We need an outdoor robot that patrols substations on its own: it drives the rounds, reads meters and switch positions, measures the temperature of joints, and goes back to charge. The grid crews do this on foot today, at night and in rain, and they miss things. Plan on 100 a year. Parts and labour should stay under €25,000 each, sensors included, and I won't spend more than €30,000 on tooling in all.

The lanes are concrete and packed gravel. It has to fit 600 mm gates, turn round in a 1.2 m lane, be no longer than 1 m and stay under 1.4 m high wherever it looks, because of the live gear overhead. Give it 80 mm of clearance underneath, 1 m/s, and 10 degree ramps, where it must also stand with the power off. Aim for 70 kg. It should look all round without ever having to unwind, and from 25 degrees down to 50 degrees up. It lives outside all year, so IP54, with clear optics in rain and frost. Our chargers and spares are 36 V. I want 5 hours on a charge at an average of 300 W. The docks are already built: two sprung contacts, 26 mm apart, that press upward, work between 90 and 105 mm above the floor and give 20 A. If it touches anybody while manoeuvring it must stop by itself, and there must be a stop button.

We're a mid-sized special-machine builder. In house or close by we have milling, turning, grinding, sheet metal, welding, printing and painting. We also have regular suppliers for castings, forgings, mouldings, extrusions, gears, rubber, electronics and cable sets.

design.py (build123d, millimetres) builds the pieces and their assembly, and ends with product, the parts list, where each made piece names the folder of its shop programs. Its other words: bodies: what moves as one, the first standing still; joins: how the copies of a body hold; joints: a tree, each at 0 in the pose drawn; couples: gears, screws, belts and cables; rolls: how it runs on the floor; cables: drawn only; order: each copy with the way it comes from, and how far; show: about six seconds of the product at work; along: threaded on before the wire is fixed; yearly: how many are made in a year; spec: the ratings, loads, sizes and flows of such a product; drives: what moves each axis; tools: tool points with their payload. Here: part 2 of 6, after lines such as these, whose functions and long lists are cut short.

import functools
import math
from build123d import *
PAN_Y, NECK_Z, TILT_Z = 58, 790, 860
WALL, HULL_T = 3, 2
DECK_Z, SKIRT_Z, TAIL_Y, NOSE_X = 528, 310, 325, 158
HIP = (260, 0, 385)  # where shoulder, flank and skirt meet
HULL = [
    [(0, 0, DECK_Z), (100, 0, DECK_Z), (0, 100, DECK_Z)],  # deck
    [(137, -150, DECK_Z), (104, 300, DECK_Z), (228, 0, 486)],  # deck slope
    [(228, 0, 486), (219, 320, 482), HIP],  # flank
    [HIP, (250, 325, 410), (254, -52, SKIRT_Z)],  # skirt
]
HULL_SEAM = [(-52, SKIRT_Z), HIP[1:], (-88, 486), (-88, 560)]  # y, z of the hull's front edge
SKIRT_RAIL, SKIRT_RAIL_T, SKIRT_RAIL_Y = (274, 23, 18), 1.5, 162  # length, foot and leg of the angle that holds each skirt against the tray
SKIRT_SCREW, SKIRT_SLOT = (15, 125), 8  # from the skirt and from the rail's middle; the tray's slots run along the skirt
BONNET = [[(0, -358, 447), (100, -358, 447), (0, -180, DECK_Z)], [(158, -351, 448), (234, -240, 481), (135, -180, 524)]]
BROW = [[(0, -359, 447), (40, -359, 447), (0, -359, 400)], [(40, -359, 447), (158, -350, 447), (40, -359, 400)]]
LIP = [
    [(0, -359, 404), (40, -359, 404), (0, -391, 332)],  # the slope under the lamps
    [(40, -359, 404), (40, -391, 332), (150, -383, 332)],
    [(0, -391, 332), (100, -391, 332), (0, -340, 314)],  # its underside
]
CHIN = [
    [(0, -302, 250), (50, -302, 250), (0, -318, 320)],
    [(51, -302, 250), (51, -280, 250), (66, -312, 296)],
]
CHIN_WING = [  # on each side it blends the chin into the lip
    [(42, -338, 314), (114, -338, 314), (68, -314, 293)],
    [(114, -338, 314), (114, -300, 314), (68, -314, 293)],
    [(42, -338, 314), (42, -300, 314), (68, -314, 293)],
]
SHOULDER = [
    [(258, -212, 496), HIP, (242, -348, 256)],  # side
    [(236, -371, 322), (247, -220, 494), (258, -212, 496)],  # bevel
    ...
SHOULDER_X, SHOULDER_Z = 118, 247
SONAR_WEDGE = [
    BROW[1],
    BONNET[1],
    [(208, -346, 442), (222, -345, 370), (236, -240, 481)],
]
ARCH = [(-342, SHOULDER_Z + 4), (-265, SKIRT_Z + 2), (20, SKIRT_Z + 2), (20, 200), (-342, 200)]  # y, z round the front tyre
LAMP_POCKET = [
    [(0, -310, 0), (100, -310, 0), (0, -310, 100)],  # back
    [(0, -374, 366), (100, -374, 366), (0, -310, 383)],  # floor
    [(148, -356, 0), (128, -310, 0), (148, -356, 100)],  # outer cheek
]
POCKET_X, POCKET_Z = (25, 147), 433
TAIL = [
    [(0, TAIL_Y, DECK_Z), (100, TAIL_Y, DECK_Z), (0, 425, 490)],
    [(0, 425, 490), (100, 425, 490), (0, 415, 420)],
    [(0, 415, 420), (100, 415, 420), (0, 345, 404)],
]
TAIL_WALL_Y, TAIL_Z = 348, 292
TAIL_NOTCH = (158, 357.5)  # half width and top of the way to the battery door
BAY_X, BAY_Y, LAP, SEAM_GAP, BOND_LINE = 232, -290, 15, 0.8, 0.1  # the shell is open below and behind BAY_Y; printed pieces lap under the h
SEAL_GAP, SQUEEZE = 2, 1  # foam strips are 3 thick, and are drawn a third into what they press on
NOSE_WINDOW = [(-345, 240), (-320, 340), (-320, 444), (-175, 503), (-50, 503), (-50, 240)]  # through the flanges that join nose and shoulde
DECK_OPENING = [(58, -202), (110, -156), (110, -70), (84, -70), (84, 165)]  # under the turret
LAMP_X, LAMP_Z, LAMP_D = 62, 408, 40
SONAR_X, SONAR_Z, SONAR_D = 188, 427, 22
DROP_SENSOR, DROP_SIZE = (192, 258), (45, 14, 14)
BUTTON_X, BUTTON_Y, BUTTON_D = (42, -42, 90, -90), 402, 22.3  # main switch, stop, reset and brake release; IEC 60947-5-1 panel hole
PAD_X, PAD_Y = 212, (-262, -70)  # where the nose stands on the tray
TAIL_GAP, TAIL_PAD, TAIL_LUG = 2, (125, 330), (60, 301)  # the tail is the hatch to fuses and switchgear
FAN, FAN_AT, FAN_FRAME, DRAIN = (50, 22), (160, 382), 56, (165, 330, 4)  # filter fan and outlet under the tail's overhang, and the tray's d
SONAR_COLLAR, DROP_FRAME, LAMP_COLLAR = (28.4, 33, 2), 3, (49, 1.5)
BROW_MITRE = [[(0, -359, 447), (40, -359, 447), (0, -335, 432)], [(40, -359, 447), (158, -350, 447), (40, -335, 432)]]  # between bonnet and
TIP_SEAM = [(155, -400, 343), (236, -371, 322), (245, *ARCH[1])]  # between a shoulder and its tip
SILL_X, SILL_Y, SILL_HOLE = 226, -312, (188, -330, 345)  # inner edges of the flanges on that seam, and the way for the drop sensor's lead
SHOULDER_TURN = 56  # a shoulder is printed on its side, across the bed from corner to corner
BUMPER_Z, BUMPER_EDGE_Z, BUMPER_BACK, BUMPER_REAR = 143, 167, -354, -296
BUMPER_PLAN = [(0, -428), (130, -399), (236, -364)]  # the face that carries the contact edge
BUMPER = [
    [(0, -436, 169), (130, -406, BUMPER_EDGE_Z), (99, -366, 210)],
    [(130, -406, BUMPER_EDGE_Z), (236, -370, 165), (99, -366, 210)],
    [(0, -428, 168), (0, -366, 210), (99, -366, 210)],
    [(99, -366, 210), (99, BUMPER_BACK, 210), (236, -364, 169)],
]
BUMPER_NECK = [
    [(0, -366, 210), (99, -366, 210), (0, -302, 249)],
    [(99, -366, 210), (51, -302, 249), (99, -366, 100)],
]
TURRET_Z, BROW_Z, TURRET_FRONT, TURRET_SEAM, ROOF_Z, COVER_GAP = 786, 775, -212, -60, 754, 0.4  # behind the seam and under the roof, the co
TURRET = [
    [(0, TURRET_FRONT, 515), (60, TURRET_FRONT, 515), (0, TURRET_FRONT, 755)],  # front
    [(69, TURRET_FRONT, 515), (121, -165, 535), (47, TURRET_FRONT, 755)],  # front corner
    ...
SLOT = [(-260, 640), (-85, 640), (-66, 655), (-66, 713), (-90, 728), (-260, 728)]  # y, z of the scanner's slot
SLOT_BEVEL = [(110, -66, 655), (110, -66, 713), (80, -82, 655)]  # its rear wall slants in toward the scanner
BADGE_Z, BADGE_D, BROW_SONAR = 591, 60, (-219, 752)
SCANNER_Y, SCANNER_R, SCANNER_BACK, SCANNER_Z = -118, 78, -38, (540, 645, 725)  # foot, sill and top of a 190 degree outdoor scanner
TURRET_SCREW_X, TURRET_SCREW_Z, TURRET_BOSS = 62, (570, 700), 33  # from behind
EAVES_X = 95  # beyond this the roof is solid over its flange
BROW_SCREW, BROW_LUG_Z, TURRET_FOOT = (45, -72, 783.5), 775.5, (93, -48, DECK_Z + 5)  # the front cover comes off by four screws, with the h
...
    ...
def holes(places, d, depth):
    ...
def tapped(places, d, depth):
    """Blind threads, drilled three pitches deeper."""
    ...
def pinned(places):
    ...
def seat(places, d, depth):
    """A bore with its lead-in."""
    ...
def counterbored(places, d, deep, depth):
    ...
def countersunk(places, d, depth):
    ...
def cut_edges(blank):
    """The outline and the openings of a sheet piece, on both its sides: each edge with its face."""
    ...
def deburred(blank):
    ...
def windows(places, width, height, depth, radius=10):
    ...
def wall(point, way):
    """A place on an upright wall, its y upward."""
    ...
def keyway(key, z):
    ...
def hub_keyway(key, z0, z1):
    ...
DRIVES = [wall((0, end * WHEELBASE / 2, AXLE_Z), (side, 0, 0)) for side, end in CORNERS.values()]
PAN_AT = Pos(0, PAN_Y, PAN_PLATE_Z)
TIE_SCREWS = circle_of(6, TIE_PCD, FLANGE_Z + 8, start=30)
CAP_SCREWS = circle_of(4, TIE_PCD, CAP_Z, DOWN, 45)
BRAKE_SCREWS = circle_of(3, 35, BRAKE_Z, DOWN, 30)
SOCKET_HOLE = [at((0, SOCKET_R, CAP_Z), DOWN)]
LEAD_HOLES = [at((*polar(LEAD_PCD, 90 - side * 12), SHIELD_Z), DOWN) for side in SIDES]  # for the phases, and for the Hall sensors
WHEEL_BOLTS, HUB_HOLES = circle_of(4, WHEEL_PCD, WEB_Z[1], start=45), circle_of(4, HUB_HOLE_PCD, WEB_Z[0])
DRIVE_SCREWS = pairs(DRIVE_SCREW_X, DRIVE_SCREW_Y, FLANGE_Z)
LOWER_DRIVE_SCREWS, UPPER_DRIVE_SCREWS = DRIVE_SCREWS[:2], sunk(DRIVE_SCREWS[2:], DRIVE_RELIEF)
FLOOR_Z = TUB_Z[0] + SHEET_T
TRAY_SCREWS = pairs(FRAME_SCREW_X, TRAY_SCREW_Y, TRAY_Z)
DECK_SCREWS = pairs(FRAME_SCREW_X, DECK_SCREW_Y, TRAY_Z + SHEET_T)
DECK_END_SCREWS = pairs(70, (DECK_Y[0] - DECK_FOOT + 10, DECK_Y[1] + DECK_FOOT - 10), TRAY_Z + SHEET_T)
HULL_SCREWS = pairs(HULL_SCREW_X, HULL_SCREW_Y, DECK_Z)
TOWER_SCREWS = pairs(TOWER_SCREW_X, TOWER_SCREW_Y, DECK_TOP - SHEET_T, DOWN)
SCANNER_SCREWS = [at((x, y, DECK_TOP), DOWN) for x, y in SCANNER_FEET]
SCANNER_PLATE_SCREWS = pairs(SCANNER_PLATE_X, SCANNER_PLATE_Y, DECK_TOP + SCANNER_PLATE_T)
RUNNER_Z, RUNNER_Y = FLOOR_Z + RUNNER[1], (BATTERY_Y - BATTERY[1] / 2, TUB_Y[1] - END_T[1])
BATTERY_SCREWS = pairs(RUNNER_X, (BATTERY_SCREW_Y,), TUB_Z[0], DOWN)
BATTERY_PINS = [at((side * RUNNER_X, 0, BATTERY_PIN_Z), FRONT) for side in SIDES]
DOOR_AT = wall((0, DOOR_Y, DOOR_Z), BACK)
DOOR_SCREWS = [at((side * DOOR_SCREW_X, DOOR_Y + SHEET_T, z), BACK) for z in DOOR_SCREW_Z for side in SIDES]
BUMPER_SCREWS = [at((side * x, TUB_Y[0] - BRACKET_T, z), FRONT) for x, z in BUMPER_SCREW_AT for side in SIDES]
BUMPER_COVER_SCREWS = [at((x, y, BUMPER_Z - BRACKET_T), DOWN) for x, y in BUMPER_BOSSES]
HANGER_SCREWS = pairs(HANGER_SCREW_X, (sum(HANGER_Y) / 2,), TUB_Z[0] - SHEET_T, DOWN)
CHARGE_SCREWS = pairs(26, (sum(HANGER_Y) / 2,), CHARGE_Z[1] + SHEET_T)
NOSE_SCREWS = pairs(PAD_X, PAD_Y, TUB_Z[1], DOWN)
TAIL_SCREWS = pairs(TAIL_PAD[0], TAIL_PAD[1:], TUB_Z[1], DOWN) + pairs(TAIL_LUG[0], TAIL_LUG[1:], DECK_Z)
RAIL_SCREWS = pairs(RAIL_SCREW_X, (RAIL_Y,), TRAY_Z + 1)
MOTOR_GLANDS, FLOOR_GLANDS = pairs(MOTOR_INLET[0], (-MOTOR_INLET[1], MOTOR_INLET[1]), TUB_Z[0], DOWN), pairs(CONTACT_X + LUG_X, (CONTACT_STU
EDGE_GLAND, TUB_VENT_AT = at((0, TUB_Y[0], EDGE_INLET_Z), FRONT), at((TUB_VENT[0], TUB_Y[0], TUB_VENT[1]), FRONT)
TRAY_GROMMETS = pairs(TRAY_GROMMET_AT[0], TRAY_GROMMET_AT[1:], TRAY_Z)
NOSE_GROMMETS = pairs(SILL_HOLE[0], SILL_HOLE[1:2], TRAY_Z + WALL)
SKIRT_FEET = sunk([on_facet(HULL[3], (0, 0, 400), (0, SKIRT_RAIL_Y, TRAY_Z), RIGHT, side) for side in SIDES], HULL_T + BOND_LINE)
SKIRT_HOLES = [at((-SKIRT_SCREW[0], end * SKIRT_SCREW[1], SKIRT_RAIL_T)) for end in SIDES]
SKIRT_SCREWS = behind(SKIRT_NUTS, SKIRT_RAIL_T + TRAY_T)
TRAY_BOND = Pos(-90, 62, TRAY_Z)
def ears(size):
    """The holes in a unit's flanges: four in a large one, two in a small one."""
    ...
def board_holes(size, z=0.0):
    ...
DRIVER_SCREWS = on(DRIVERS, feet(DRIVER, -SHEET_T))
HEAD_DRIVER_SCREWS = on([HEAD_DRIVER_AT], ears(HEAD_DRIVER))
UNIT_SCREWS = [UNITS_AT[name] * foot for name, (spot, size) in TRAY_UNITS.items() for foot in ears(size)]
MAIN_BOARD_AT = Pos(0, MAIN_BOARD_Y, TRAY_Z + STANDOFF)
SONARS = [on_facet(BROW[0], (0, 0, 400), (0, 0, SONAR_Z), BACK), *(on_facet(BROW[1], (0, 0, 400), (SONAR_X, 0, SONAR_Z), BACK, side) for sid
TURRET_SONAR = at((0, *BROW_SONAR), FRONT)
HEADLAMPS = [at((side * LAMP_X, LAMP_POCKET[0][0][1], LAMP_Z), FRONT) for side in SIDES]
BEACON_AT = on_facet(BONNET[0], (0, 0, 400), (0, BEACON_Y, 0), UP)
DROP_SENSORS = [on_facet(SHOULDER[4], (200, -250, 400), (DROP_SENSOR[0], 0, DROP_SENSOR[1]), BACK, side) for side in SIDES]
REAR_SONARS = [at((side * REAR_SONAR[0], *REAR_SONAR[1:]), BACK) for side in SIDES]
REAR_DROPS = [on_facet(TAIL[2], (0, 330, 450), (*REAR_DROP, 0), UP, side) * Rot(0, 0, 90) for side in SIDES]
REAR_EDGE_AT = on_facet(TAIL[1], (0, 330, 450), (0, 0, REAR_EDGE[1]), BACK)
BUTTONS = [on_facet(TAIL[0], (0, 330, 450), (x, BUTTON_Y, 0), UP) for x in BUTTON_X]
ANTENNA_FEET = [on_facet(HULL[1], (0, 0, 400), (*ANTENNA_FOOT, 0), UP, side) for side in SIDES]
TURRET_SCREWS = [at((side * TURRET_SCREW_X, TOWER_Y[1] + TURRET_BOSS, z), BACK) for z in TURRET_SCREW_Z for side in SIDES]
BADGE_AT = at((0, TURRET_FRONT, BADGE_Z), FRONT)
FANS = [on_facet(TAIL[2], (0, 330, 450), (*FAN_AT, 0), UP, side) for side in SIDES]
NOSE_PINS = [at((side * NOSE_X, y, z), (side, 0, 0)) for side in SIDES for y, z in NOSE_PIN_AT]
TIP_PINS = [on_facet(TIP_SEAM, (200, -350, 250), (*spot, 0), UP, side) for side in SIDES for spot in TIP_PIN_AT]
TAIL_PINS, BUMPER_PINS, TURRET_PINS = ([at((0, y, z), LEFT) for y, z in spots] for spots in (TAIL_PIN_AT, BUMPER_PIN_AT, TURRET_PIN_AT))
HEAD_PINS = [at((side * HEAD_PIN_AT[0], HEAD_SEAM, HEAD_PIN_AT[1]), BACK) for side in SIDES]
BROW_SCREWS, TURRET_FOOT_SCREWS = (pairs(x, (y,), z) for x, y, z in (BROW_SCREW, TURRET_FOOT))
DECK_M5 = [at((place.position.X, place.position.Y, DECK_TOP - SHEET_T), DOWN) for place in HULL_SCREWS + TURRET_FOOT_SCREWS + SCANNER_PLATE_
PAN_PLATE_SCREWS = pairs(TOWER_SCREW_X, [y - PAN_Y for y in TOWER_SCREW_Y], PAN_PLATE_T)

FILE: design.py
BLOCK_SCREWS = pairs(BLOCK_SCREW[0], BLOCK_SCREW[1:], -6, DOWN)
BLOCK_DOWELS = pairs(BLOCK_DOWEL_X, BLOCK_SCREW[1:], 0, DOWN)  # they fix the centre distance
WORM_PIN = [at((-WORM_HUB[0] / 2, 0, WORM_PIN_Z), LEFT)]
WHEEL_SCREW = [at((WHEEL_KEY[3] / 2 - KEY_DEPTH[WHEEL_KEY[0]] + WHEEL_KEY[1] + 6, 0, WHEEL_SCREW_Z), RIGHT)]
ROOF_HOLES = [at((x, y, TURRET_Z - PAN_PLATE_Z)) for x, y in ROOF_SCREWS]
ARM_SCREWS = pairs(ARM_SCREW[0], ARM_SCREW[1:], PAN_PLATE_T)
SLIP_RING_SCREWS = circle_of(3, ENCODER_PCD, ARM_Z - TRAY_T - 3, DOWN, 30)
SPINDLE_HOLES = [at((*polar(SPINDLE_PCD, angle), 0)) for angle in SPINDLE_ANGLES]
MOTOR_PLATE_SCREWS = [at((BLOCK_X + MOTOR_PLATE_T, y, z), RIGHT) for y, z in MOTOR_PLATE_SCREW]
HEAD_MOTOR_SCREWS = pairs(HEAD_MOTOR_HOLES / 2, (-HEAD_MOTOR_HOLES / 2, HEAD_MOTOR_HOLES / 2), BLOCK_X + MOTOR_PLATE_T)

# ---- Neck and head, from the tilt axis
NECK_TOP = NECK_FOOT + NECK_PLATE_T
NECK_BOLTS = on([Pos(0, 0, NECK_TOP)], SPINDLE_HOLES)
TILT_DRIVER_AT, CONNECTOR_AT = Pos(0, TILT_DRIVER_Y, NECK_TOP - NECK_POCKET_DEPTH), Pos(*NECK_CONNECTOR_AT, NECK_TOP)
TILT_DRIVER_SCREWS, CONNECTOR_EARS = on([TILT_DRIVER_AT], ears(HEAD_DRIVER)), pairs(NECK_CONNECTOR[0] / 2 + 5, (0,), 3)
HARNESS_SOCKET, NECK_BOND = Pos(4, 0, NECK_CONNECTOR[2]), Pos(-36, -16, NECK_TOP) * Rot(0, 0, -90)
UPRIGHT_SCREWS = pairs(sum(UPRIGHT_X) / 2, UPRIGHT_SCREW_Y, NECK_FOOT, DOWN)
UPRIGHT_DOWELS = pairs(sum(UPRIGHT_X) / 2, UPRIGHT_DOWEL_Y, NECK_TOP)
NECK_SCREWS = [at((side * NECK_X, y, NECK_SCREW[1]), (side, 0, 0)) for y in NECK_SCREW[0] for side in SIDES]
TILT_BEARINGS = [wall((side * UPRIGHT_X[0], 0, 0), (side, 0, 0)) for side in SIDES]
STOP_PINS = [at((side * UPRIGHT_X[1], 0, -STOP_R), (side, 0, 0)) for side in SIDES]
TILT_ENCODER_AT = wall((-UPRIGHT_X[0], 0, 0), RIGHT) * Rot(0, 0, 60)
TILT_ENCODER_SCREWS = on([TILT_ENCODER_AT], circle_of(3, ENCODER_PCD, UPRIGHT_X[0] - UPRIGHT_X[1], DOWN, 30))
TILT_CAPS = [at((side * CHEEK_X[1], 0, 0), (side, 0, 0)) for side in SIDES]
CAM_TRAY_TOP = CAM_TRAY_Z + CAM_TRAY_T
TONGUE_SCREWS = pairs(HEAD_CABLE_X, (TONGUE_Y[0] + 12, TONGUE_Y[1] - 12), CAM_TRAY_TOP)
HOUSING_SCREWS = pairs(HEAD_CABLE_X + 1, (-85, 53), CAM_TRAY_TOP)
HEAD_VENT_AT = at((0, HEAD_VENT_Y, RECESS_Z), DOWN)
HEAD_CABLE_WAY, CHEEK_SCREW_WAY = [at((-HEAD_CABLE_X, 0, CAM_TRAY_TOP))], [at((CHEEK_KEY_X, 0, CAM_TRAY_Z))]
CAMERAS = [Pos(side * WINDOW_X, CAMERA_Y, CAM_TRAY_TOP) for side in SIDES]
CAMERA_HOLES = [at((0, end * 20, 0), DOWN) for end in SIDES]
CAMERA_SCREWS = on(CAMERAS, sunk(CAMERA_HOLES, -CAM_TRAY_T))
VIDEO_SERVER_AT = Pos(0, VIDEO_SERVER_Y, CAM_TRAY_TOP) * Rot(0, 0, 90)
VIDEO_SERVER_SCREWS = on([VIDEO_SERVER_AT], ears(VIDEO_SERVER))
SINKS = [Pos(side * SINK_X, SINK_Y, CAM_TRAY_Z) for side in SIDES]
SINK_PITCH = (SINK_W - SINK_FIN[0]) / (SINK_FINS - 1)
SINK_HOLES = [at((end * SINK_PITCH, end * 18, -SINK_BASE), DOWN) for end in SIDES]
HOOD_SCREWS = pairs(76, (-172, 55), HEAD_TOP)
HOOD_PILLARS, LID_INSERTS = sunk(HOOD_SCREWS, HOOD_T + HOOD_AIR), sunk(HOOD_SCREWS, HEAD_INSET[0])
BLOWER_AT = Pos(*BLOWER_SPOT, CAM_TRAY_TOP)
BLOWER_HOLES = [at((way * BLOWER_PITCH / 2, -way * BLOWER_PITCH / 2, BLOWER[1])) for way in SIDES]
BLOWER_SCREWS = on([BLOWER_AT], BLOWER_HOLES)
FACE_AT = wall((0, FACE_FRONT, 0), FRONT)
WINDOWS_AT = [FACE_AT * Pos(side * WINDOW_X, WINDOW_Z) for side in SIDES]
SPOT_AT, WIPER_AT, MIC_PLACE = FACE_AT * Pos(0, SPOT_Z), FACE_AT * Pos(0, WIPER_Z), FACE_AT * Pos(*MIC_AT)
WIPER_SCREWS = [Pos(0, side * 9) for side in SIDES]
FACE_SCREWS = [on_facet(HEAD[2 - k], (0, 0, 120), (0, FACE_FRONT + FACE_T / 2, z), (side, 0, 0), side) * Pos(0, 0, -k * HEAD_INSET[1]) for k, z in enumerate(FACE_SCREW_Z) for side in SIDES]
HEATERS = behind(WINDOWS_AT, FACE_T)
LID_BOND = Plane((-76, 30, HEAD_TOP - HEAD_INSET[0]), x_dir=FRONT, z_dir=DOWN).location  # each lug's barrel lies along its x
FACE_BOND = Plane((-107, FACE_FRONT + FACE_T, 134), x_dir=DOWN, z_dir=BACK).location
CAM_TRAY_BONDS = [Pos(x, y, CAM_TRAY_TOP) * Rot(0, 0, turn) for x, y, turn in ((-76, 30, -90), (-104, -48, -90), (-64, -16, 180))]  # for lid, face plate and harness


# ==== The skin. Each form is the outside at wall = 0, and the room inside at any other wall.
# The covers are printed in ASA, which bears sun and 90 C, then pinned, bonded, filled and painted; front, turret and bumper are in pieces that fit the printer
@functools.cache
def hull_form(wall=0.0):
    return faceted(slab(300, (-120, 500), (200, 600)), HULL, (0, 0, 400), wall)


def ahead_of_hull(lap=0.0):
    return across([(-450, 200), (HULL_SEAM[0][0] + lap, 200), *((y + lap, z) for y, z in HULL_SEAM), (-450, 560)], 300)


def lap_under_hull(cover, gap, *zones):
    """Tongues that lie under the hull; inside the cover's form they grow into its wall."""
    with BuildPart() as tongue:
        add(list(zones))
        add(hull_form(HULL_T + gap) + (hull_form(1) & cover), mode=Mode.INTERSECT)
        add(hull_form(HULL_T + gap + WALL), mode=Mode.SUBTRACT)
    return tongue.part


def beside_the_deck(over_tray=2):
    """Where the hull laps over the nose."""
    return slab((DECK_X + 3, 300), (-120, 20), (TRAY_Z + over_tray, 600))


@functools.cache
def front_form(wall=0.0):
    """Nose and both shoulders."""
    past = 20 * bool(wall)
    with BuildPart() as shoulder:
        add(faceted(slab((SHOULDER_X + wall, 300), (-450, 20), (SHOULDER_Z + wall, 600)), SHOULDER, (200, -250, 400), wall, both=False))
        add(faceted(slab((150, 240), (-360, -220), (360, 500)), SONAR_WEDGE, (180, -300, 420), wall, both=False))
    pocket = faceted(slab((POCKET_X[0] - wall, POCKET_X[1] + wall), (-400, -300), (350, POCKET_Z + wall)), LAMP_POCKET, (80, -350, 410), -wall, both=False)
    wing = faceted(slab((30, 130), (-350, BAY_Y + past), (280, 320)), CHIN_WING, (70, -300, 310), wall, both=False)
    with BuildPart() as front:
        add(faceted(slab(NOSE_X + 10, (-400, 20), (330, 600)), [*BONNET, *BROW, *HULL[:2]], (0, 0, 400), wall))
        add(faceted(slab(300, (-230, 20), (330, 600)), [*BONNET, *HULL[:3], SHOULDER[0]], (0, 0, 400), wall))
        add(faceted(slab(NOSE_X - 8 - wall, (-400, BAY_Y + past), (314 + wall, 404)), LIP, (0, -300, 400), wall))
        add(faceted(slab(66 - wall, (-330, BAY_Y + past), (250 + wall, 330)), CHIN, (0, BAY_Y, 300), wall))
        add([wing, wing.mirror(Plane.YZ)])
        add([shoulder.part, shoulder.part.mirror(Plane.YZ)])
        add([pocket, pocket.mirror(Plane.YZ)], mode=Mode.SUBTRACT)
        add(ahead_of_hull(past), mode=Mode.INTERSECT)
    return front.part


@functools.cache
def front_shell():
    flange = (front_form() & slab((NOSE_X - WALL, NOSE_X + WALL), (-400, -80), (240, 600))) - across(NOSE_WINDOW, 200)
    sill = (front_form() & (under_the_shoulder(WALL) - under_the_shoulder(-WALL))) - slab((0, SILL_X), (SILL_Y, 0), (200, 400)) - Pos(SILL_HOLE) * ring(0, 16, -30, 0)
    tongue = (lap_under_hull(front_form(), SEAL_GAP, beside_the_deck()) & ahead_of_hull(LAP)) - ahead_of_hull(-WALL)
    rib = TRAY_PLAN[0][1] - TRAY_GAP
    pads = [slab((PAD_X - 12, 300), (y - 12, y + 12), (TRAY_Z, TRAY_Z + 16)) for y in PAD_Y[:2]]
    floor = slab((0, 300), (-400, rib), (TRAY_Z, TRAY_Z + WALL)) + slab((NOSE_X, 300), (rib, PAD_Y[0] - 11), (TRAY_Z, TRAY_Z + WALL)) + slab((0, 300), (rib - WALL, rib), (TRAY_Z - 12, TRAY_Z))
    wall_ahead = slab((NOSE_X, 300), (SILL_Y - WALL, SILL_Y), (300, TRAY_Z + 1)) - under_the_shoulder()
    floor = front_form() & (floor + pads + wall_ahead)  # it closes the bay ahead of the tray, bears the tray's seal and lines the wheel arch
    with BuildPart() as shell:
        add(front_form())
        add(front_form(WALL), mode=Mode.SUBTRACT)
        add([flange, flange.mirror(Plane.YZ), sill, sill.mirror(Plane.YZ), tongue, tongue.mirror(Plane.YZ)])
        add(slab(BAY_X, (BAY_Y, 50), (200, 400)), mode=Mode.SUBTRACT)
        add([across(ARCH, 100, 300), across(ARCH, -300, -100), upright(both_sides(DECK_OPENING), 480, 560)], mode=Mode.SUBTRACT)
        add([floor, floor.mirror(Plane.YZ)])
        add([sonar * ring(*SONAR_COLLAR[:2], -1, SONAR_COLLAR[2], 0.5) for sonar in SONARS])
        with Locations(*DROP_SENSORS):
            Box(DROP_SIZE[0] + 2 * DROP_FRAME, DROP_SIZE[1] + 2 * DROP_FRAME, 4)
        pinned(NOSE_PINS + TIP_PINS)
        holes(sunk(NOSE_SCREWS, TRAY_T), *INSERT_SEAT)
        holes(NOSE_GROMMETS, GROMMET[0], WALL)
        holes(SONARS, SONAR_D + 0.3, 24)
        holes(HEADLAMPS, LAMP_D + 0.4, WALL + 1)
        holes([BEACON_AT], BUTTON_D, WALL + 1)
        with Locations(*DROP_SENSORS):
            Box(DROP_SIZE[0] + 0.4, DROP_SIZE[1] + 0.4, 2 * DROP_SIZE[2] + 2, mode=Mode.SUBTRACT)
    return shell.part


def over_the_brow():
    return faceted(slab(NOSE_X, (-450, 50), (440, 600)), BROW_MITRE, (0, -200, 520))


@functools.cache
def make_bonnet():
    with BuildPart() as bonnet:
        add(front_shell())
        add(over_the_brow(), mode=Mode.INTERSECT)
    return bonnet.part


@functools.cache
def make_front_panel():
    with BuildPart() as panel:
        add(front_shell())
        add(slab(NOSE_X, (-450, 50), (200, 600)), mode=Mode.INTERSECT)
        add(over_the_brow(), mode=Mode.SUBTRACT)
    return panel.part


def under_the_shoulder(lift=0.0):
    return faceted(slab((NOSE_X, 300), (-450, ARCH[1][0]), (200, 400)), [TIP_SEAM], (200, -350, 250), -lift, both=False)


def shoulder_lie(side):
    outward = Plane(on_facet(SHOULDER[0], (200, -250, 400), HIP, RIGHT, side)).z_dir
    return Rot(0, 0, side * SHOULDER_TURN) * Plane((0, 0, 0), x_dir=Vector(BACK) - outward * outward.Y, z_dir=-outward).location.inverse()


def shoulder(side):
    with BuildPart() as cover:
        add(front_shell())
        add(slab((NOSE_X + BOND_LINE, 300), (-450, 50), (200, 600)), mode=Mode.INTERSECT)
        add(under_the_shoulder(), mode=Mode.SUBTRACT)
        add(gussets(cover.part.solid()))
        if side < 0:
            mirror(about=Plane.YZ, mode=Mode.REPLACE)
    with BuildPart() as lying:
        add(shoulder_lie(side) * cover.part.solid())
    return lying.part


@functools.cache
def make_left_shoulder():
    return shoulder(1)


@functools.cache
def make_right_shoulder():
    return shoulder(-1)


def mirrored(left):
    with BuildPart() as right:
        add(left)
        mirror(about=Plane.YZ, mode=Mode.REPLACE)
    return right.part


@functools.cache
def make_left_shoulder_tip():
    with BuildPart() as tip:
        add(front_shell())
        add(under_the_shoulder(), mode=Mode.INTERSECT)
    return tip.part


@functools.cache
def make_right_shoulder_tip():
    return mirrored(make_left_shoulder_tip())


@functools.cache
def hull_blank():
    """Deck, flanks and skirts, folded from one sheet."""
    with BuildPart() as form:
        add(hull_form())
        fillet([e for e in form.edges() if e.length > 600 and e.center().Z > SKIRT_Z], WALL + HULL_T)
    skin = (form.part.shell() & slab(300, (-110, TAIL_Y), (SKIRT_Z, 600))) - [ahead_of_hull(SEAM_GAP), slab(DECK_OPENING[-1][0], (-150, DECK_OPENING[-1][1]), (500, 560))]
    with BuildPart() as hull:
        add(Solid.thicken(Shell(skin.faces()), -HULL_T))
        holes(HULL_SCREWS + sunk(TURRET_FOOT_SCREWS, TURRET_FOOT[2] - DECK_Z), 6.6, HULL_T)
        holes(TAIL_SCREWS[2:], 5.5, HULL_T)
        holes(ANTENNA_FEET, 16.2, HULL_T + 1)  # N-type bulkhead
    return hull.part


def make_hull():
    with BuildPart() as hull:
        add(hull_blank())
        straights = [(edge, face) for edge, face in cut_edges(hull.part).items() if edge.geom_type == GeomType.LINE]
        breaks = []
        for edge, face in straights:  # the break ends short of each bend and corner
            with BuildSketch(Plane(edge @ 0.5, x_dir=face.normal_at(), z_dir=edge % 0), mode=Mode.PRIVATE) as corner:
                RegularPolygon(EDGE_BREAK, 4)
            breaks.append(extrude(corner.sketch, amount=edge.length / 2 - 2 * EDGE_BREAK, both=True, mode=Mode.PRIVATE))
        add(breaks, mode=Mode.SUBTRACT)
    return hull.part


@functools.cache
def make_skirt_rail():
    """Bonded inside the skirt in a jig, so that no fastener shows, and screwed from under the tray."""
    (length, foot, leg), h, skirt = SKIRT_RAIL, SKIRT_RAIL_T / 2, Plane(SKIRT_FEET[0]).z_dir
    lean = math.asin(-skirt.Z)
    x_at = lambda z: z * math.tan(lean) - h / math.cos(lean)
    with BuildPart() as rail:
        add(strip_across([(-foot, h), (x_at(h), h), (x_at(leg), leg)], SKIRT_RAIL_T, -length / 2, length / 2))
        holes(SKIRT_HOLES, CLINCH[4][0], SKIRT_RAIL_T)
    return rail.part


def tail_form(wall=0.0):
    start = TAIL_Y + (-30 if wall else TAIL_GAP)
    with BuildPart() as tail:
        add(faceted(slab(300, (start, 450), (380, 600)), TAIL, (0, 330, 450), wall))
        add(slab(300, (start, TAIL_WALL_Y - wall), (TAIL_Z - wall, 440)))
        add(hull_form(wall), mode=Mode.INTERSECT)
    return tail.part


def hull_mouth(wall, y):
    """The hull's section at its rear edge, where it is narrowest, over the tray and between two places along it."""
    mouth = section(hull_form(wall), Plane.XZ.offset(-TAIL_Y), mode=Mode.PRIVATE).face()
    return Solid.extrude(Pos(0, y[0] - TAIL_Y, 0) * mouth, (0, y[1] - y[0], 0)) & slab(300, y, (TRAY_Z, 600))

@functools.cache
def make_left_tail():
    """An unbroken tongue carries the gasket under the hull's edge."""
    start, under, (pad_x, pad_y), (lug_x, lug_y) = TAIL_Y + TAIL_GAP, HULL_T + SEAL_GAP, TAIL_PAD, TAIL_LUG
    span, root = (TAIL_Y - LAP, start + WALL), (start, start + WALL)
    tongue = hull_mouth(under, span) + (tail_form() & hull_mouth(1, root)) - hull_mouth(under + WALL, span)
    with BuildPart() as tail:
        add(tail_form())
        add(tail_form(WALL) - (slab(WALL, (300, 450), (TRAY_Z + 2, 600)) - tail_form(16)), mode=Mode.SUBTRACT)  # leaves a flange at the middle seam
        add(tongue)
        add(slab((pad_x - 10, pad_x + 10), (pad_y - 8, TAIL_WALL_Y - 1), (TRAY_Z, TRAY_Z + 14)))
        add([slab((lug_x - 8, lug_x + 8), (lug_y - 7, back), (DECK_TOP - 12, top)) for back, top in ((lug_y + 7, DECK_TOP), (span[1], DECK_Z - under))])
        add(REAR_SONARS[0] * ring(0, SONAR_COLLAR[1], -14, 0, 0.5))
        with Locations(REAR_DROPS[0]):
            Box(DROP_SIZE[0] + 2 * DROP_FRAME, DROP_SIZE[1] + 2 * DROP_FRAME, 4)
            Box(DROP_SIZE[0] + 0.4, DROP_SIZE[1] + 0.4, 2 * DROP_SIZE[2] + 2, mode=Mode.SUBTRACT)
        add(slab((0, 300), (250, 450), (200, 600)), mode=Mode.INTERSECT)
        add(slab(TAIL_NOTCH[0], (300, 400), (200, TAIL_NOTCH[1])), mode=Mode.SUBTRACT)
        holes(sunk(TAIL_SCREWS, TRAY_T), *INSERT_SEAT)
        holes(BUTTONS, BUTTON_D, WALL + 1)
        holes(REAR_SONARS, SONAR_D + 0.3, 24)
        holes([REAR_EDGE_AT], 8, 24)  # for the contact edge's lead
        windows(FANS[:1], FAN[0] + 0.4, FAN[0] + 0.4, WALL, 2)
        pinned(TAIL_PINS)
    return tail.part


@functools.cache
def make_right_tail():
    return mirrored(make_left_tail())


def bumper_outline():
    return both_sides([*BUMPER_PLAN, (BUMPER_PLAN[-1][0], BUMPER_BACK)])


def bumper_form(wall=0.0):
    low = BUMPER_Z - wall
    with BuildPart() as bumper:
        add(faceted(upright(bumper_outline(), low, 230, -wall), [*BUMPER, BUMPER_NECK[0]], (0, -360, 150), wall))
        add(faceted(slab(99 - wall, (-366, BUMPER_REAR + 10 * bool(wall)), (low, 249 - wall)), BUMPER_NECK, (0, -300, 200), wall))
    return bumper.part


@functools.cache
def make_left_bumper():
    with BuildPart() as posts:
        with Locations(*((x, y, BUMPER_Z) for x, y in BUMPER_BOSSES)):
            Cylinder(6, 80, align=BASE)
        add(bumper_form(WALL / 2), mode=Mode.INTERSECT)
    with BuildPart() as cover:
        add(bumper_form())
        add(bumper_form(WALL) - (slab(WALL, (-450, -330), (BUMPER_Z + 20, 260)) - bumper_form(12)), mode=Mode.SUBTRACT)  # leaves a flange at the middle seam
        add(posts.part - slab(300, (-450, 0), (100, BUMPER_Z)))
        holes(sunk(BUMPER_COVER_SCREWS, BRACKET_T), *INSERT_SEAT)
        pinned(BUMPER_PINS)
        holes(on([wall((0, BUMPER_PLAN[0][1] - 1, BUMPER_Z + 12), FRONT)], [HOME]), 6, 8)  # for the contact edge's lead
        add(slab((0, 300), (-450, 0), (100, 300)), mode=Mode.INTERSECT)
    return cover.part


@functools.cache
def make_right_bumper():
    return mirrored(make_left_bumper())


@functools.cache
def turret_form(wall=0.0):
    return faceted(slab(200, (-300, 300), (490 - wall, 800)), TURRET, (0, 0, 600), wall)


def under_turret(lift):
    return Pos(0, 0, lift) * faceted(slab(200, (-300, 300), (400, 600)), [*BONNET, *HULL[:2]], (0, 0, 400))


def scanner_plan(z0, z1, room=0.0):
    with BuildPart() as body:
        with BuildSketch(Plane.XY.offset(z0)):
            with Locations((0, SCANNER_Y)):
                Circle(SCANNER_R + room)
                Rectangle(2 * (SCANNER_R + room), SCANNER_BACK - SCANNER_Y + room, align=(Align.CENTER, Align.MIN))
        extrude(amount=z1 - z0)
    return body.part


def slot_form(grow=0.0):
    half = faceted(across(SLOT, 0, 200, grow), [SLOT_BEVEL], (100, -200, 680), -grow, both=False)
    return half + half.mirror(Plane.YZ)


def behind_seam(gap):
    """The room of the turret's rear cover, so far back from its seams."""
    return slab(200, (TURRET_SEAM + gap, 300), (400, ROOF_Z - gap))


@functools.cache
def turret_shell():
    with BuildPart() as bosses:
        add([behind_seam(-WALL) - behind_seam(0), behind_seam(SEAL_GAP) - behind_seam(SEAL_GAP + WALL)])  # flanges at the seams
        add([slab(200, (y, y + WALL), (ROOF_Z, 800)) for y in (TURRET_SEAM - WALL, TURRET_SEAM + SEAL_GAP)])
        with Locations(*sunk(BROW_SCREWS, BROW_SCREW[2] - BROW_LUG_Z)):
            Cylinder(7, 12, align=BASE)
        add([slab(x, (TURRET_SEAM + SEAL_GAP, 300), (ROOF_Z, 800)) for x in ((EAVES_X, 200), (-200, -EAVES_X))])
        add(slab(WALL, (TOWER_Y[1] + 10, 300), (545, ROOF_Z - SEAL_GAP)))
        add(turret_form(10), mode=Mode.SUBTRACT)
        with Locations(*sunk(TURRET_SCREWS, TURRET_BOSS)):
            Cylinder(7, 90, align=BASE)
        with Locations(*on([PAN_AT], ROOF_HOLES)):
            Cylinder(7, TURRET_Z - PAN_PLATE_Z - PAN_PLATE_T, align=HANGING)
        add(turret_form(1), mode=Mode.INTERSECT)
    with BuildPart() as turret:
        add(turret_form())
        with Locations(TURRET_SONAR):
            Cylinder(17, 55, align=HANGING)
        add(BADGE_AT * ring(BADGE_D + 0.4, BADGE_D + 8, -1, BADGE_T))
        add(Pos(0, PAN_Y, TURRET_Z) * ring(*SKIRT_D, -1, 7))  # rain lip under the neck
        add(slot_form(), mode=Mode.SUBTRACT)
        add(turret_form(WALL) - slot_form(WALL), mode=Mode.SUBTRACT)
        add([bosses.part, PAN_AT * ring(*ROOF_GASKET, TURRET_Z - PAN_PLATE_Z - 1)])
        add(TURRET_SONAR * ring(0, 28, -26, -4))
        add([scanner_plan(560, SLOT[-1][1], 2), under_turret(2)], mode=Mode.SUBTRACT)
        holes([TURRET_SONAR], SONAR_D + 0.3, 27)
        holes([at((0, PAN_Y, TURRET_Z))], SKIRT_D[0], WALL + 1)
        countersunk(on([PAN_AT], ROOF_HOLES), 4, 10)
        holes(TURRET_SCREWS, CLEAR[4], TURRET_BOSS + 1)
        holes(sunk(TURRET_SCREWS, -60), 9, 60)
        pinned(TURRET_PINS)
    return turret.part


@functools.cache
def make_turret_front():
    x, y, top = TURRET_FOOT
    arm = slab((x - 8, 200), (TURRET_SEAM - 16, TURRET_SEAM - 2), (DECK_Z + SEAL_GAP, top + 6)) & turret_form(1)
    foot = arm + slab((x - 8, x + 8), (TURRET_SEAM - 16, y + 8), (DECK_Z, top))
    with BuildPart() as cover:
        add(turret_shell())
        add(slab(200, (-300, TURRET_SEAM), (400, 800)), mode=Mode.INTERSECT)
        add([foot, foot.mirror(Plane.YZ)])
        holes(TURRET_FOOT_SCREWS, 6, top - DECK_Z)
        countersunk(BROW_SCREWS, 4, 10)
        holes(sunk(BROW_SCREWS, -WALL), 9.2, WALL)
    return cover.part


@functools.cache
def make_turret_roof():
    (x, y, top), root, low = BROW_SCREW, TURRET_SEAM + SEAL_GAP, BROW_LUG_Z - 12
    lug = across([(y - 7, low), (root + 4, low), (root + 22, top), (root, top), (root, BROW_LUG_Z), (y - 7, BROW_LUG_Z)], x - 7, x + 7)
    with BuildPart() as cover:
        add(turret_shell())
        add(slab(200, (TURRET_SEAM + COVER_GAP, 300), (ROOF_Z, 800)), mode=Mode.INTERSECT)
        add([lug, lug.mirror(Plane.YZ)])
        holes(sunk(BROW_SCREWS, top - BROW_LUG_Z), *INSERT_SEAT)
    return cover.part


@functools.cache
def make_turret_left():
    with BuildPart() as cover:
        add(turret_shell())
        add(behind_seam(COVER_GAP) & slab((0, 200), (-300, 300), (400, 800)), mode=Mode.INTERSECT)
    return cover.part


@functools.cache
def make_turret_right():
    return mirrored(make_turret_left())


def neck_form(wall=0.0):
    return faceted(slab(NECK_X - wall, (-120, 120), (NECK_TOP - wall, 80)), NECK, (0, 0, 0), wall)


def neck_cover(y):
    with BuildPart() as cover:
        add(neck_form())
        add(neck_form(WALL), mode=Mode.SUBTRACT)
        holes([at((side * NECK_X, 0, 0), (side, 0, 0)) for side in SIDES], 24, WALL)
        holes(sunk(STOP_PINS, -WALL), STOP_D + 1, WALL)
        holes(NECK_SCREWS, CLEAR[4], WALL)
        add(slab(100, y, (NECK_TOP + SEAL_GAP, 100)), mode=Mode.INTERSECT)
    return cover.part


@functools.cache
def make_neck_front():
    return neck_cover((-120, -SEAL_GAP / 2))


@functools.cache
def make_neck_rear():
    return neck_cover((SEAL_GAP / 2, 120))


def head_side(z, inset):
    """Half width of the head's upper side at a height, so far inside the hood's outside."""
    side = facet(HEAD[1], (0, 0, 120)).offset(-inset)
    return side.origin.X - (z - side.origin.Z) * side.z_dir.Z / side.z_dir.X


def head_facets(inset):
    top = HEAD_TOP - inset[0]
    corners = [(0, top), (head_side(top, inset[1]) - 1.2, top), *((head_side(z, inset[1]), z) for z in (top - 1.2, HEAD_WAIST))]
    return [*([(x0, 0, z0), (x0, 100, z0), (x1, 0, z1)] for (x0, z0), (x1, z1) in zip(corners, corners[1:])), HEAD[2]]


def saddle(t, inset, edge, y0, y1):
    """A sheet folded over the head, down to an edge; inset is that of its underside."""
    top, side = HEAD_TOP - inset[0] + t / 2, inset[1] - t / 2
    return strip_across(both_sides([(-head_side(z, side), z) for z in (edge, top)]), t, y0, y1)


@functools.cache
def head_form(wall=0.0, inset=HEAD_INSET):
    """The head under its lid; a bevel clears the inside of the lid's bend."""
    side_view = [(FACE_Y - 2 * wall, HEAD_CHIN[0][1]), *HEAD_CHIN[1:], (200, HEAD_FOOT), (200, 220), (FACE_Y - 2 * wall, 220)]
    with BuildPart() as head:
        add(faceted(across(side_view, 150, grow=-wall), [*head_facets(inset), *HEAD_TAIL], (0, 0, 120), wall))
        add(slab(CHEEK_X[0] + wall, (RECESS_Y - wall, 200), (0, RECESS_Z + wall)), mode=Mode.SUBTRACT)
    return head.part


def lid_loop(grow=0.0):
    """Where the lid's gasket runs: over the top at both ends, and along the sides."""
    (y0, y1), z, w = LID_GASKET_Y, LID_GASKET_Z, GASKET_W
    return slab(150, (y0 - grow, y1 + grow), (z - grow, 220)) - slab(150, (y0 + w + grow, y1 - w - grow), (z + w + grow, 220))


def behind_face(y0, y1, wall=WALL):
    """A frame inside the head's mouth, measured from the face plate's back."""
    return (head_form(wall) & slab(150, (FACE_FRONT + FACE_T + y0, FACE_FRONT + FACE_T + y1), (0, 220))) - head_form(WALL + GASKET_W)


@functools.cache
def head_shell():
    with BuildPart() as bosses:
        add(lid_loop(1.5) - head_form(WALL + SEAL_GAP))  # backs the gasket's groove
        add(behind_face(SEAL_GAP, SEAL_GAP + WALL, 1))
        add(slab(CAM_TRAY_X, (TRAY_GASKET[1][1], TRAY_GASKET[3][1]), (0, RECESS_Z + WALL)))  # sleeves round the cheeks' tongues
        with Locations(*LID_INSERTS):
            Cylinder(6, 14, align=HANGING)
        with Locations(*sunk(HOUSING_SCREWS, CAM_TRAY_T)):
            Cylinder(5, SEAL_GAP, align=HANGING)
        with Locations(*sunk(HOUSING_SCREWS, CAM_TRAY_T + SEAL_GAP)):
            Box(18, 14, RECESS_Z + WALL - HEAD_FOOT, align=HANGING)
        add(head_form(), mode=Mode.INTERSECT)
    under_hood = head_form(0, (HOOD_T + BOND_LINE,) * 2)
    ribs = [under_hood & slab((TAIL_RIB_X, 150), y, (CAM_TRAY_TOP, top)) for y, top in (((-250, HEAD_SEAM - RIB_DRAIN), WAIST_RIB_Z), ((HEAD_SEAM, 250), 220))]
    with BuildPart() as shell:
        add(head_form())
        add(ribs + [rib.mirror(Plane.YZ) for rib in ribs])
        add(head_form(WALL) - (slab(150, (HEAD_SEAM - WALL, HEAD_SEAM + WALL), (0, 220)) - head_form(10)), mode=Mode.SUBTRACT)  # leaves flanges at the seam
        add(slab(*HEAD_OPENING, (LID_EDGE, 220)), mode=Mode.SUBTRACT)  # open under the lid
        holes(sunk(HOUSING_SCREWS[2:], CAM_TRAY_TOP - HEAD_TOP), 8, HEAD_TOP - LID_EDGE)  # for the driver
        add(bosses.part)
        add(lid_loop() - head_form(SEAL_GAP), mode=Mode.SUBTRACT)
        for side in SIDES:
            add(slab(tuple(sorted((side * (CHEEK_X[0] - 0.3), side * (TONGUE_X + 0.3)))), (TONGUE_Y[0] - 6, TONGUE_Y[1] + 6), (0, CAM_TRAY_Z + 1)), mode=Mode.SUBTRACT)
        add(slab(SINK_X + SINK_W / 2 + 0.5, (SINK_Y - SINK_L / 2 - 0.5, SINK_Y + SINK_L / 2 + 0.5), (60, CAM_TRAY_Z + 1)), mode=Mode.SUBTRACT)
        holes(LID_INSERTS + sunk(HOUSING_SCREWS, CAM_TRAY_T), *INSERT_SEAT)
        holes([HEAD_VENT_AT], GLAND_HOLE, WALL)
        countersunk(FACE_SCREWS, 3, WALL + 1)
        pinned(HEAD_PINS)
    return shell.part


@functools.cache
def make_head_housing():
    with BuildPart() as housing:
        add(head_shell())
        add(slab(150, (-250, HEAD_SEAM), (0, 220)), mode=Mode.INTERSECT)
    return housing.part


@functools.cache
def make_head_tail():
    with BuildPart() as tail:
        add(head_shell())
        add(slab(150, (HEAD_SEAM, 250), (0, 220)), mode=Mode.INTERSECT)
    return tail.part


@functools.cache
def make_head_lid():
    with BuildPart() as lid:
        add(saddle(LID_T, HEAD_INSET, LID_EDGE, *LID_Y))
        holes(HOOD_PILLARS, CLEAR[4], LID_T)
        holes([LID_BOND], CLEAR[3], LID_T)
    return lid.part


@functools.cache
def hood_blank():
    """The sun shield. Its paint is masked where it sits on the pillars, which bond it to the lid."""
    back, shoulder_z = HEAD_TAIL[2][0][1], HEAD_TOP - 4
    with BuildPart() as hood:
        add(saddle(HOOD_T, (HOOD_T, HOOD_T), HOOD_EDGE, HOOD_TIP, back))
        add(across([(HOOD_TIP, 220), (HOOD_TIP, shoulder_z), (FACE_Y + 3, HOOD_EDGE - 3), (HEAD_SEAM - 4, HOOD_EDGE - 3), (back, shoulder_z), (back, 220)], 150), mode=Mode.INTERSECT)
        holes(HOOD_SCREWS, CLEAR[4], HOOD_T)
    return hood.part


def make_hood():
    return deburred(hood_blank())


@functools.cache
def make_turret_badge():
    return ring(0, BADGE_D, 0, BADGE_T)


# ==== Wheel drive
def drive_plate_blank():
    with BuildPart() as plate:
        with BuildSketch(Plane.XY.offset(PLATE_Z)) as outline:
            with BuildLine():
                CenterArc((0, 0), DRIVE_PLATE_R, 180, 180)
                x, r = DRIVE_PLATE_W / 2, DRIVE_PLATE_R
                FilletPolyline((r, 0), (x, 55), (x, DRIVE_PLATE_H), (-x, DRIVE_PLATE_H), (-x, 55), (-r, 0), radius=8)
            make_face()
            with Locations((0, DRIVE_WINDOW[2])):
                RectangleRounded(*DRIVE_WINDOW[:2], 10, mode=Mode.SUBTRACT)
        extrude(amount=DRIVE_PLATE_T)
    return plate.part


@functools.cache
def make_drive_plate():
    with BuildPart() as plate:
        add(drive_plate_blank())
        seat([at((0, 0, FLANGE_Z))], DRIVE_BORE, DRIVE_PLATE_T)
        holes(sunk(TIE_SCREWS, 8), CLEAR[4], DRIVE_PLATE_T)
        add(slab(DRIVE_PLATE_W, (DRIVE_RELIEF_Y, DRIVE_PLATE_H), (FLANGE_Z - DRIVE_RELIEF, FLANGE_Z)), mode=Mode.SUBTRACT)
        counterbored(LOWER_DRIVE_SCREWS, 6, 6.5, DRIVE_PLATE_T)
        countersunk(UPPER_DRIVE_SCREWS, 6, DRIVE_PLATE_T)
    return plate.part


@functools.cache
def make_motor_housing():
    with BuildPart() as housing:
        add(turned(MOTOR_HOUSING))
        tapped(sunk(TIE_SCREWS, FLANGE_Z + 8 - REDUCER_Z), 4, 11)
        tapped(sunk(CAP_SCREWS, HOUSING_Z - CAP_Z), 3, 10)
    return housing.part


@functools.cache
def make_end_shield():
    with BuildPart() as shield:
        add(turned(END_SHIELD))
        holes(CAP_SCREWS, CLEAR[3], 40)
        holes(BRAKE_SCREWS, 3, 30)
        holes(LEAD_HOLES, LEAD_BUSH[1], 12)
    return shield.part


@functools.cache
def make_motor_cap():
    with BuildPart() as cap:
        add(turned(MOTOR_CAP))
        counterbored(CAP_SCREWS, 3, 3.5, 30)
        holes(SOCKET_HOLE, 16, 5)
    return cap.part


@functools.cache
def make_rotor_shaft():
    with BuildPart() as shaft:
        add(turned(ROTOR_SHAFT))
        add([slab((ROTOR_FLAT, 5), (-5, 5), z) for z in ROTOR_FLATS], mode=Mode.SUBTRACT)
    return shaft.part


@functools.cache
def make_bearing_housing():
    with BuildPart() as housing:
        add(turned(BEARING_HOUSING))
        holes(TIE_SCREWS, CLEAR[4], 8)
    return housing.part


@functools.cache
def make_axle():
    with BuildPart() as axle:
        add(turned(AXLE))
        for key in AXLE_KEYS:
            keyway(key, key[4])
        tapped([at((0, 0, AXLE_END))], 4, 12)
    return axle.part


@functools.cache
def make_hub():
    with BuildPart() as hub:
        add(turned(HUB))
        add(hub_keyway(AXLE_KEYS[1], CLIP_Z, HUB_END), mode=Mode.SUBTRACT)
        holes(WHEEL_BOLTS, 8, 20)
        holes(HUB_HOLES, HUB_HOLE_D, 20)
    return hub.part


def rim_casting(stock=0.0):
    """The rim; stock is left on the faces that are turned."""
    lean, (z0, z1), (w0, w1) = 2 * math.tan(math.radians(RIM_DRAFT)), RIM_Z, WEB_Z
    bore, outside = RIM_D - 2 * RIM_WALL, RIM_FLANGE[0] + 2 * stock
    thick, inner, high = RIM_RIB
    with BuildPart() as rim:
        with BuildSketch(Plane.XZ) as section:
            Polygon(*broken([(0, w0 - stock), (RIM_SEAT - 3 * stock, w0 - stock), (RIM_SEAT + 3, w0 + 1), (bore - lean * (w0 - z0), w0 + 1), (bore + lean * stock, z0 - stock), (outside, z0 - stock),
                             (outside + bool(stock) * lean * (w1 - z0) / 2, w1), (outside, z1 + stock), (bore + lean * stock, z1 + stock), (bore - lean * (z1 - w1), w1),
                             *([(RIM_SEAT + 10, w1), (RIM_SEAT + 6, w1 + stock)] if stock else []), (0, w1 + stock)]), align=None)
            fillet([v for v in section.vertices() if RIM_D / 2 - 10 < v.X < bore / 2 and w0 <= v.Y <= w1], 4)
        revolve(axis=Axis.Z)
        with BuildPart(mode=Mode.PRIVATE) as rib:
            with BuildSketch(Plane.XY.offset(w1 - 1)):
                with Locations((inner, 0)):
                    Rectangle(bore / 2 + 2 - inner, thick + 1, align=(Align.MIN, Align.CENTER))
            extrude(amount=high + 1, taper=3)
        with PolarLocations(0, RIM_RIBS, 180 / RIM_RIBS):
            add(rib.part)
    return rim.part


@functools.cache
def make_rim():
    with BuildPart() as rim:
        add(rim_casting())
        add(ring(RIM_D, TYRE_D, RIM_Z[0] + RIM_FLANGE[1], RIM_Z[1] - RIM_FLANGE[1]), mode=Mode.SUBTRACT)  # the tyre's seat between two flanges
        add([Pos(0, 0, sum(RIM_Z) / 2 + z) * ring(RIM_D - 2 * GLUE_GROOVE[1], TYRE_D, -GLUE_GROOVE[0] / 2, GLUE_GROOVE[0] / 2) for z in GLUE_GROOVES], mode=Mode.SUBTRACT)
        holes([at((0, 0, WEB_Z[1]))], PILOT_D, 10)
        holes(WHEEL_BOLTS, CLEAR[8], 10)
    return rim.part


@functools.cache
def make_hub_cap():
    with BuildPart() as cap:
        add(turned(HUB_CAP))
        countersunk([at((0, 0, AXLE_END + 6))], 4, 6)
    return cap.part


@functools.cache
def make_hub_badge():
    return ring(0, HUB_BADGE_D, 0, BADGE_T)


# ==== Chassis
@functools.cache
def make_tub():
    """Floor and sides; both end walls are welded on all round."""
    t, h = SHEET_T, SHEET_T / 2
    (y0, y1), (z0, z1), x = TUB_Y, TUB_Z, TUB_X - h
    with BuildPart() as tub:
        add(strip_across([(-TUB_FLANGE, z1 - h), (-x, z1 - h), (-x, z0 + h), (x, z0 + h), (x, z1 - h), (TUB_FLANGE, z1 - h)], t, y0 + END_T[0], y1 - END_T[1]))
        holes(on(DRIVES, sunk(DRIVE_SCREWS, DRIVE_PLATE_T)), CLINCH[6][0], t)
        holes(FLOOR_GLANDS, GLAND_HOLE, t)
        holes(MOTOR_GLANDS, LARGE_GLAND_HOLE, t)
        holes(BATTERY_SCREWS, 7, t)
        holes(sunk(TRAY_SCREWS, TRAY_T) + sunk(DECK_SCREWS, TRAY_T + t) + sunk(HANGER_SCREWS, t), CLINCH[5][0], t)
    return tub.part


def end_wall(y, t):
    with BuildPart() as plate:
        add(slab(TUB_X + WELD_LAND, (y, y + t), (APRON_Z, TUB_Z[1])))
        fillet(plate.edges().filter_by(Axis.Y).group_by(Axis.Z)[0], 2 * WELD_LAND)
    return plate.part


def tub_front_blank():
    with BuildPart() as plate:
        add(end_wall(TUB_Y[0], END_T[0]))
        holes(sunk(BUMPER_SCREWS, BRACKET_T), CLINCH[6][0], END_T[0])
        windows([wall((0, TUB_Y[0], GRIP_Z), FRONT)], *GRIP, END_T[0], 12)
    return plate.part


@functools.cache
def make_tub_front():
    with BuildPart() as plate:
        add(tub_front_blank())
        holes([EDGE_GLAND, TUB_VENT_AT], 12, END_T[0])
    return plate.part


@functools.cache
def tub_rear_blank():
    with BuildPart() as plate:
        add(end_wall(TUB_Y[1] - END_T[1], END_T[1]))
        windows(sunk([DOOR_AT], SEAL_GAP), *DOOR_OPENING, END_T[1], 5)
        windows([wall((side * GRIP_X, TUB_Y[1], GRIP_Z), BACK) for side in SIDES], *GRIP, END_T[1], 12)
        holes(sunk(DOOR_SCREWS, SHEET_T + SEAL_GAP), STANDOFF_D, END_T[1])
    return plate.part


def make_tub_rear():
    return deburred(tub_rear_blank())


@functools.cache
def make_battery_door():
    """It carries the four wheel drivers, and is their heat sink."""
    with BuildPart() as door:
        with BuildSketch(Plane(DOOR_AT)):
            RectangleRounded(2 * TUB_X, DOOR_OPENING[1] + 19, 6)
        extrude(amount=SHEET_T)
        holes(DOOR_SCREWS, 6, SHEET_T)
        holes(DRIVER_SCREWS, CLEAR[4], SHEET_T)
    return door.part


RUNNER_HOLE = [at((0, BATTERY_SCREW_Y, RUNNER_Z))]


@functools.cache
def make_battery_runner():
    with BuildPart() as runner:
        add(slab(RUNNER[0] / 2, RUNNER_Y, (FLOOR_Z, RUNNER_Z)))
        holes(RUNNER_HOLE, RUNNER_HOLE_D, RUNNER[1])
    return runner.part


@functools.cache
def make_battery_guide():
    (y0, y1), h = RUNNER_Y, GUIDE_T / 2
    x = BATTERY[0] / 2 + GUIDE_PLAY + h
    return bent([(x, y0), (x, y1 - GUIDE_FLARE), (DOOR_OPENING[0] / 2 + h, y1 - 1)], GUIDE_T, Plane.XY, -GUIDE_H / 2, GUIDE_H / 2)

@functools.cache
def make_battery_stop():
    """The two pins on the battery's nose enter it."""
    length, leg, t = BATTERY_STOP
    with BuildPart() as stop:
        add(across([(0, 0), (leg, 0), (leg, t), (t, t), (t, leg), (0, leg)], length / 2))
        holes(BATTERY_PINS, BATTERY_PIN_D + 1, t)
    return stop.part


@functools.cache
def make_tray():
    """Lid of the tub, shelf for the electronics and mudguard over the tyres."""
    with BuildPart() as tray:
        with BuildSketch(Plane.XY.offset(TUB_Z[1])) as outline:
            Polygon(*both_sides(TRAY_PLAN), align=None)
            fillet([v for v in outline.vertices() if v.Y in (TRAY_PLAN[0][1], TRAY_PLAN[-1][1])], 2)
        extrude(amount=TRAY_T)
        holes(TRAY_SCREWS + sunk(DECK_SCREWS, SHEET_T), 6, TRAY_T)
        holes(sunk(DECK_END_SCREWS, SHEET_T), CLINCH[5][0], TRAY_T)
        holes(sunk(RAIL_SCREWS, 1) + sunk(UNIT_SCREWS, UNIT_FLANGE[1]), CLINCH[4][0], TRAY_T)
        holes(NOSE_SCREWS + TAIL_SCREWS[:2], 5.5, TRAY_T)
        holes(pairs(DRAIN[0], DRAIN[1:2], TRAY_Z), DRAIN[2], TRAY_T)
        holes(on([MAIN_BOARD_AT], board_holes(MAIN_BOARD, -STANDOFF)) + [TRAY_BOND], CLEAR[3], TRAY_T)
        with BuildSketch(*map(Plane, SKIRT_SCREWS)):
            SlotOverall(SKIRT_SLOT, CLEAR[4], rotation=90)
        extrude(amount=TRAY_T, dir=UP, mode=Mode.SUBTRACT)
        holes(TRAY_GROMMETS, BIG_GROMMET[0], TRAY_T)
    return tray.part


@functools.cache
def make_deck():
    """An open box over the computer, which carries the turret and the shell."""
    t, h = SHEET_T, SHEET_T / 2
    (y0, y1), x, top, foot = DECK_Y, DECK_X - h, DECK_TOP - h, TRAY_Z + h
    middle = (TRAY_Z + DECK_TOP) / 2
    with BuildPart() as deck:
        add(strip_across([(-TUB_FLANGE, foot), (-x, foot), (-x, top), (x, top), (x, foot), (TUB_FLANGE, foot)], t, y0 + 2 * t, y1 - 2 * t))
        add(bent([(y0 - DECK_FOOT, foot), (y0 + h, foot), (y0 + h, top), (y1 - h, top), (y1 - h, foot), (y1 + DECK_FOOT, foot)], t, Plane.YZ, 3 * t - DECK_X, DECK_X - 3 * t))
        windows([wall((side * DECK_X, y, middle), (side, 0, 0)) for side in SIDES for y in (-65, 105)], 135, 106, t, 20)
        windows([wall((0, y0, middle), FRONT), wall((0, y1, middle), BACK)], 150, 106, t, 20)
        windows([at((0, y, DECK_TOP)) for y in (-15, 65, 120, 170)], 70, 36, t)
        windows(pairs((DECK_X + TUB_FLANGE) / 2, (-58, 98), TRAY_Z + t), 36, 120, t)
        holes(behind(SCANNER_SCREWS, 0), 16, t)
        holes(DECK_SCREWS + DECK_END_SCREWS, 6, t)
        holes(DECK_M5, CLINCH[5][0], t)
        holes(TOWER_SCREWS, CLEAR[6], t)
    return deck.part


@functools.cache
def make_scanner_plate():
    with BuildPart() as plate:
        with BuildSketch(Plane.XY.offset(DECK_TOP)) as outline:
            Polygon(*both_sides(SCANNER_PLATE), align=None)
            fillet(outline.vertices(), 4)
        extrude(amount=SCANNER_PLATE_T)
        holes(SCANNER_SCREWS, CLEAR[6], SCANNER_PLATE_T)
        holes(SCANNER_PLATE_SCREWS, CLEAR[5], SCANNER_PLATE_T)
        windows([at((0, SCANNER_Y + 10, DECK_TOP + SCANNER_PLATE_T))], 60, 40, SCANNER_PLATE_T)
    return plate.part


@functools.cache
def make_turret_frame():
    t, h = SHEET_T, SHEET_T / 2
    (y0, y1), x, z0, z1 = TOWER_Y, TOWER_X - h, DECK_TOP, PAN_PLATE_Z
    with BuildPart() as frame:
        add(bent([(-x, y0), (-x, y1 - h), (x, y1 - h), (x, y0)], t, Plane.XY, z0 + 2 * t, z1 - 2 * t))
        for side in SIDES:
            tip = side * (TOWER_X - TOWER_FLANGE)
            add(strip_across([(tip, z0 + h), (side * x, z0 + h), (side * x, z1 - h), (tip, z1 - h)], t, y0, y1 - 14))
        windows([wall((side * TOWER_X, 80, z), (side, 0, 0)) for side in SIDES for z in (588, 700)], 96, 88, t, 20)  # the ways to the head driver and the pan belt
        windows([wall((0, y1, 680), BACK)], 84, 88, t, 20)
        holes(sunk(TOWER_SCREWS, t), CLINCH[6][0], t)
        holes(sunk(on([PAN_AT], PAN_PLATE_SCREWS), PAN_PLATE_T), CLINCH[5][0], t)
        holes(sunk(TURRET_SCREWS, TURRET_BOSS) + sunk(HEAD_DRIVER_SCREWS, UNIT_FLANGE[1]), CLINCH[4][0], t)
    return frame.part


@functools.cache
def bumper_bracket_blank():
    """Its leg is as wide as the tub, so that a push on a corner doesn't twist it. The slots take a sling."""
    t, h = BRACKET_T, BRACKET_T / 2
    (leg_x, leg_top), (tab_x, tab_w, tab_top), (slot_x, slot_y, *slot) = BUMPER_LEG, BUMPER_TAB, SLING_SLOT
    with BuildPart() as bracket:
        add(bent([(TUB_Y[0] - h, leg_top), (TUB_Y[0] - h, BUMPER_Z - h), (BUMPER_BACK, BUMPER_Z - h)], t, Plane.YZ, -leg_x, leg_x, 8))
        add(upright(both_sides([*BUMPER_PLAN, (BUMPER_PLAN[-1][0], BUMPER_BACK), (leg_x + 12, BUMPER_BACK), (leg_x, BUMPER_BACK + 12)]), BUMPER_Z - t, BUMPER_Z))
        add([Pos(side * tab_x, TUB_Y[0], 0) * slab(tab_w / 2, (-t, 0), (leg_top, tab_top)) for side in SIDES])
        windows(pairs(slot_x, (slot_y,), BUMPER_Z), *slot, t)
        windows([at((0, -346, BUMPER_Z))], 80, 60, t)
        holes(BUMPER_SCREWS, CLEAR[6], t)
        holes(BUMPER_COVER_SCREWS, 5, t)
    return bracket.part


def make_bumper_bracket():
    return deburred(bumper_bracket_blank())


@functools.cache
def make_charge_hanger():
    h = SHEET_T / 2
    x, z0, z1, tip = CHARGE_X[1] - h, CHARGE_Z[1] + h, TUB_Z[0] - h, HANGER_SCREW_X + 10
    with BuildPart() as hanger:
        add(strip_across([(-tip, z1), (-x, z1), (-x, z0), (x, z0), (x, z1), (tip, z1)], SHEET_T, *HANGER_Y))
        holes(HANGER_SCREWS + CHARGE_SCREWS, CLEAR[5], SHEET_T)
    return hanger.part


def contact_pads():
    with BuildSketch(Plane.XY.offset(CHARGE_Z[0])) as pads:
        with Locations((CONTACT_X, CONTACT_Y), (-CONTACT_X, CONTACT_Y)):
            RectangleRounded(CONTACT[0] + 0.6, CONTACT[1] + 0.6, 4)
    return pads.sketch
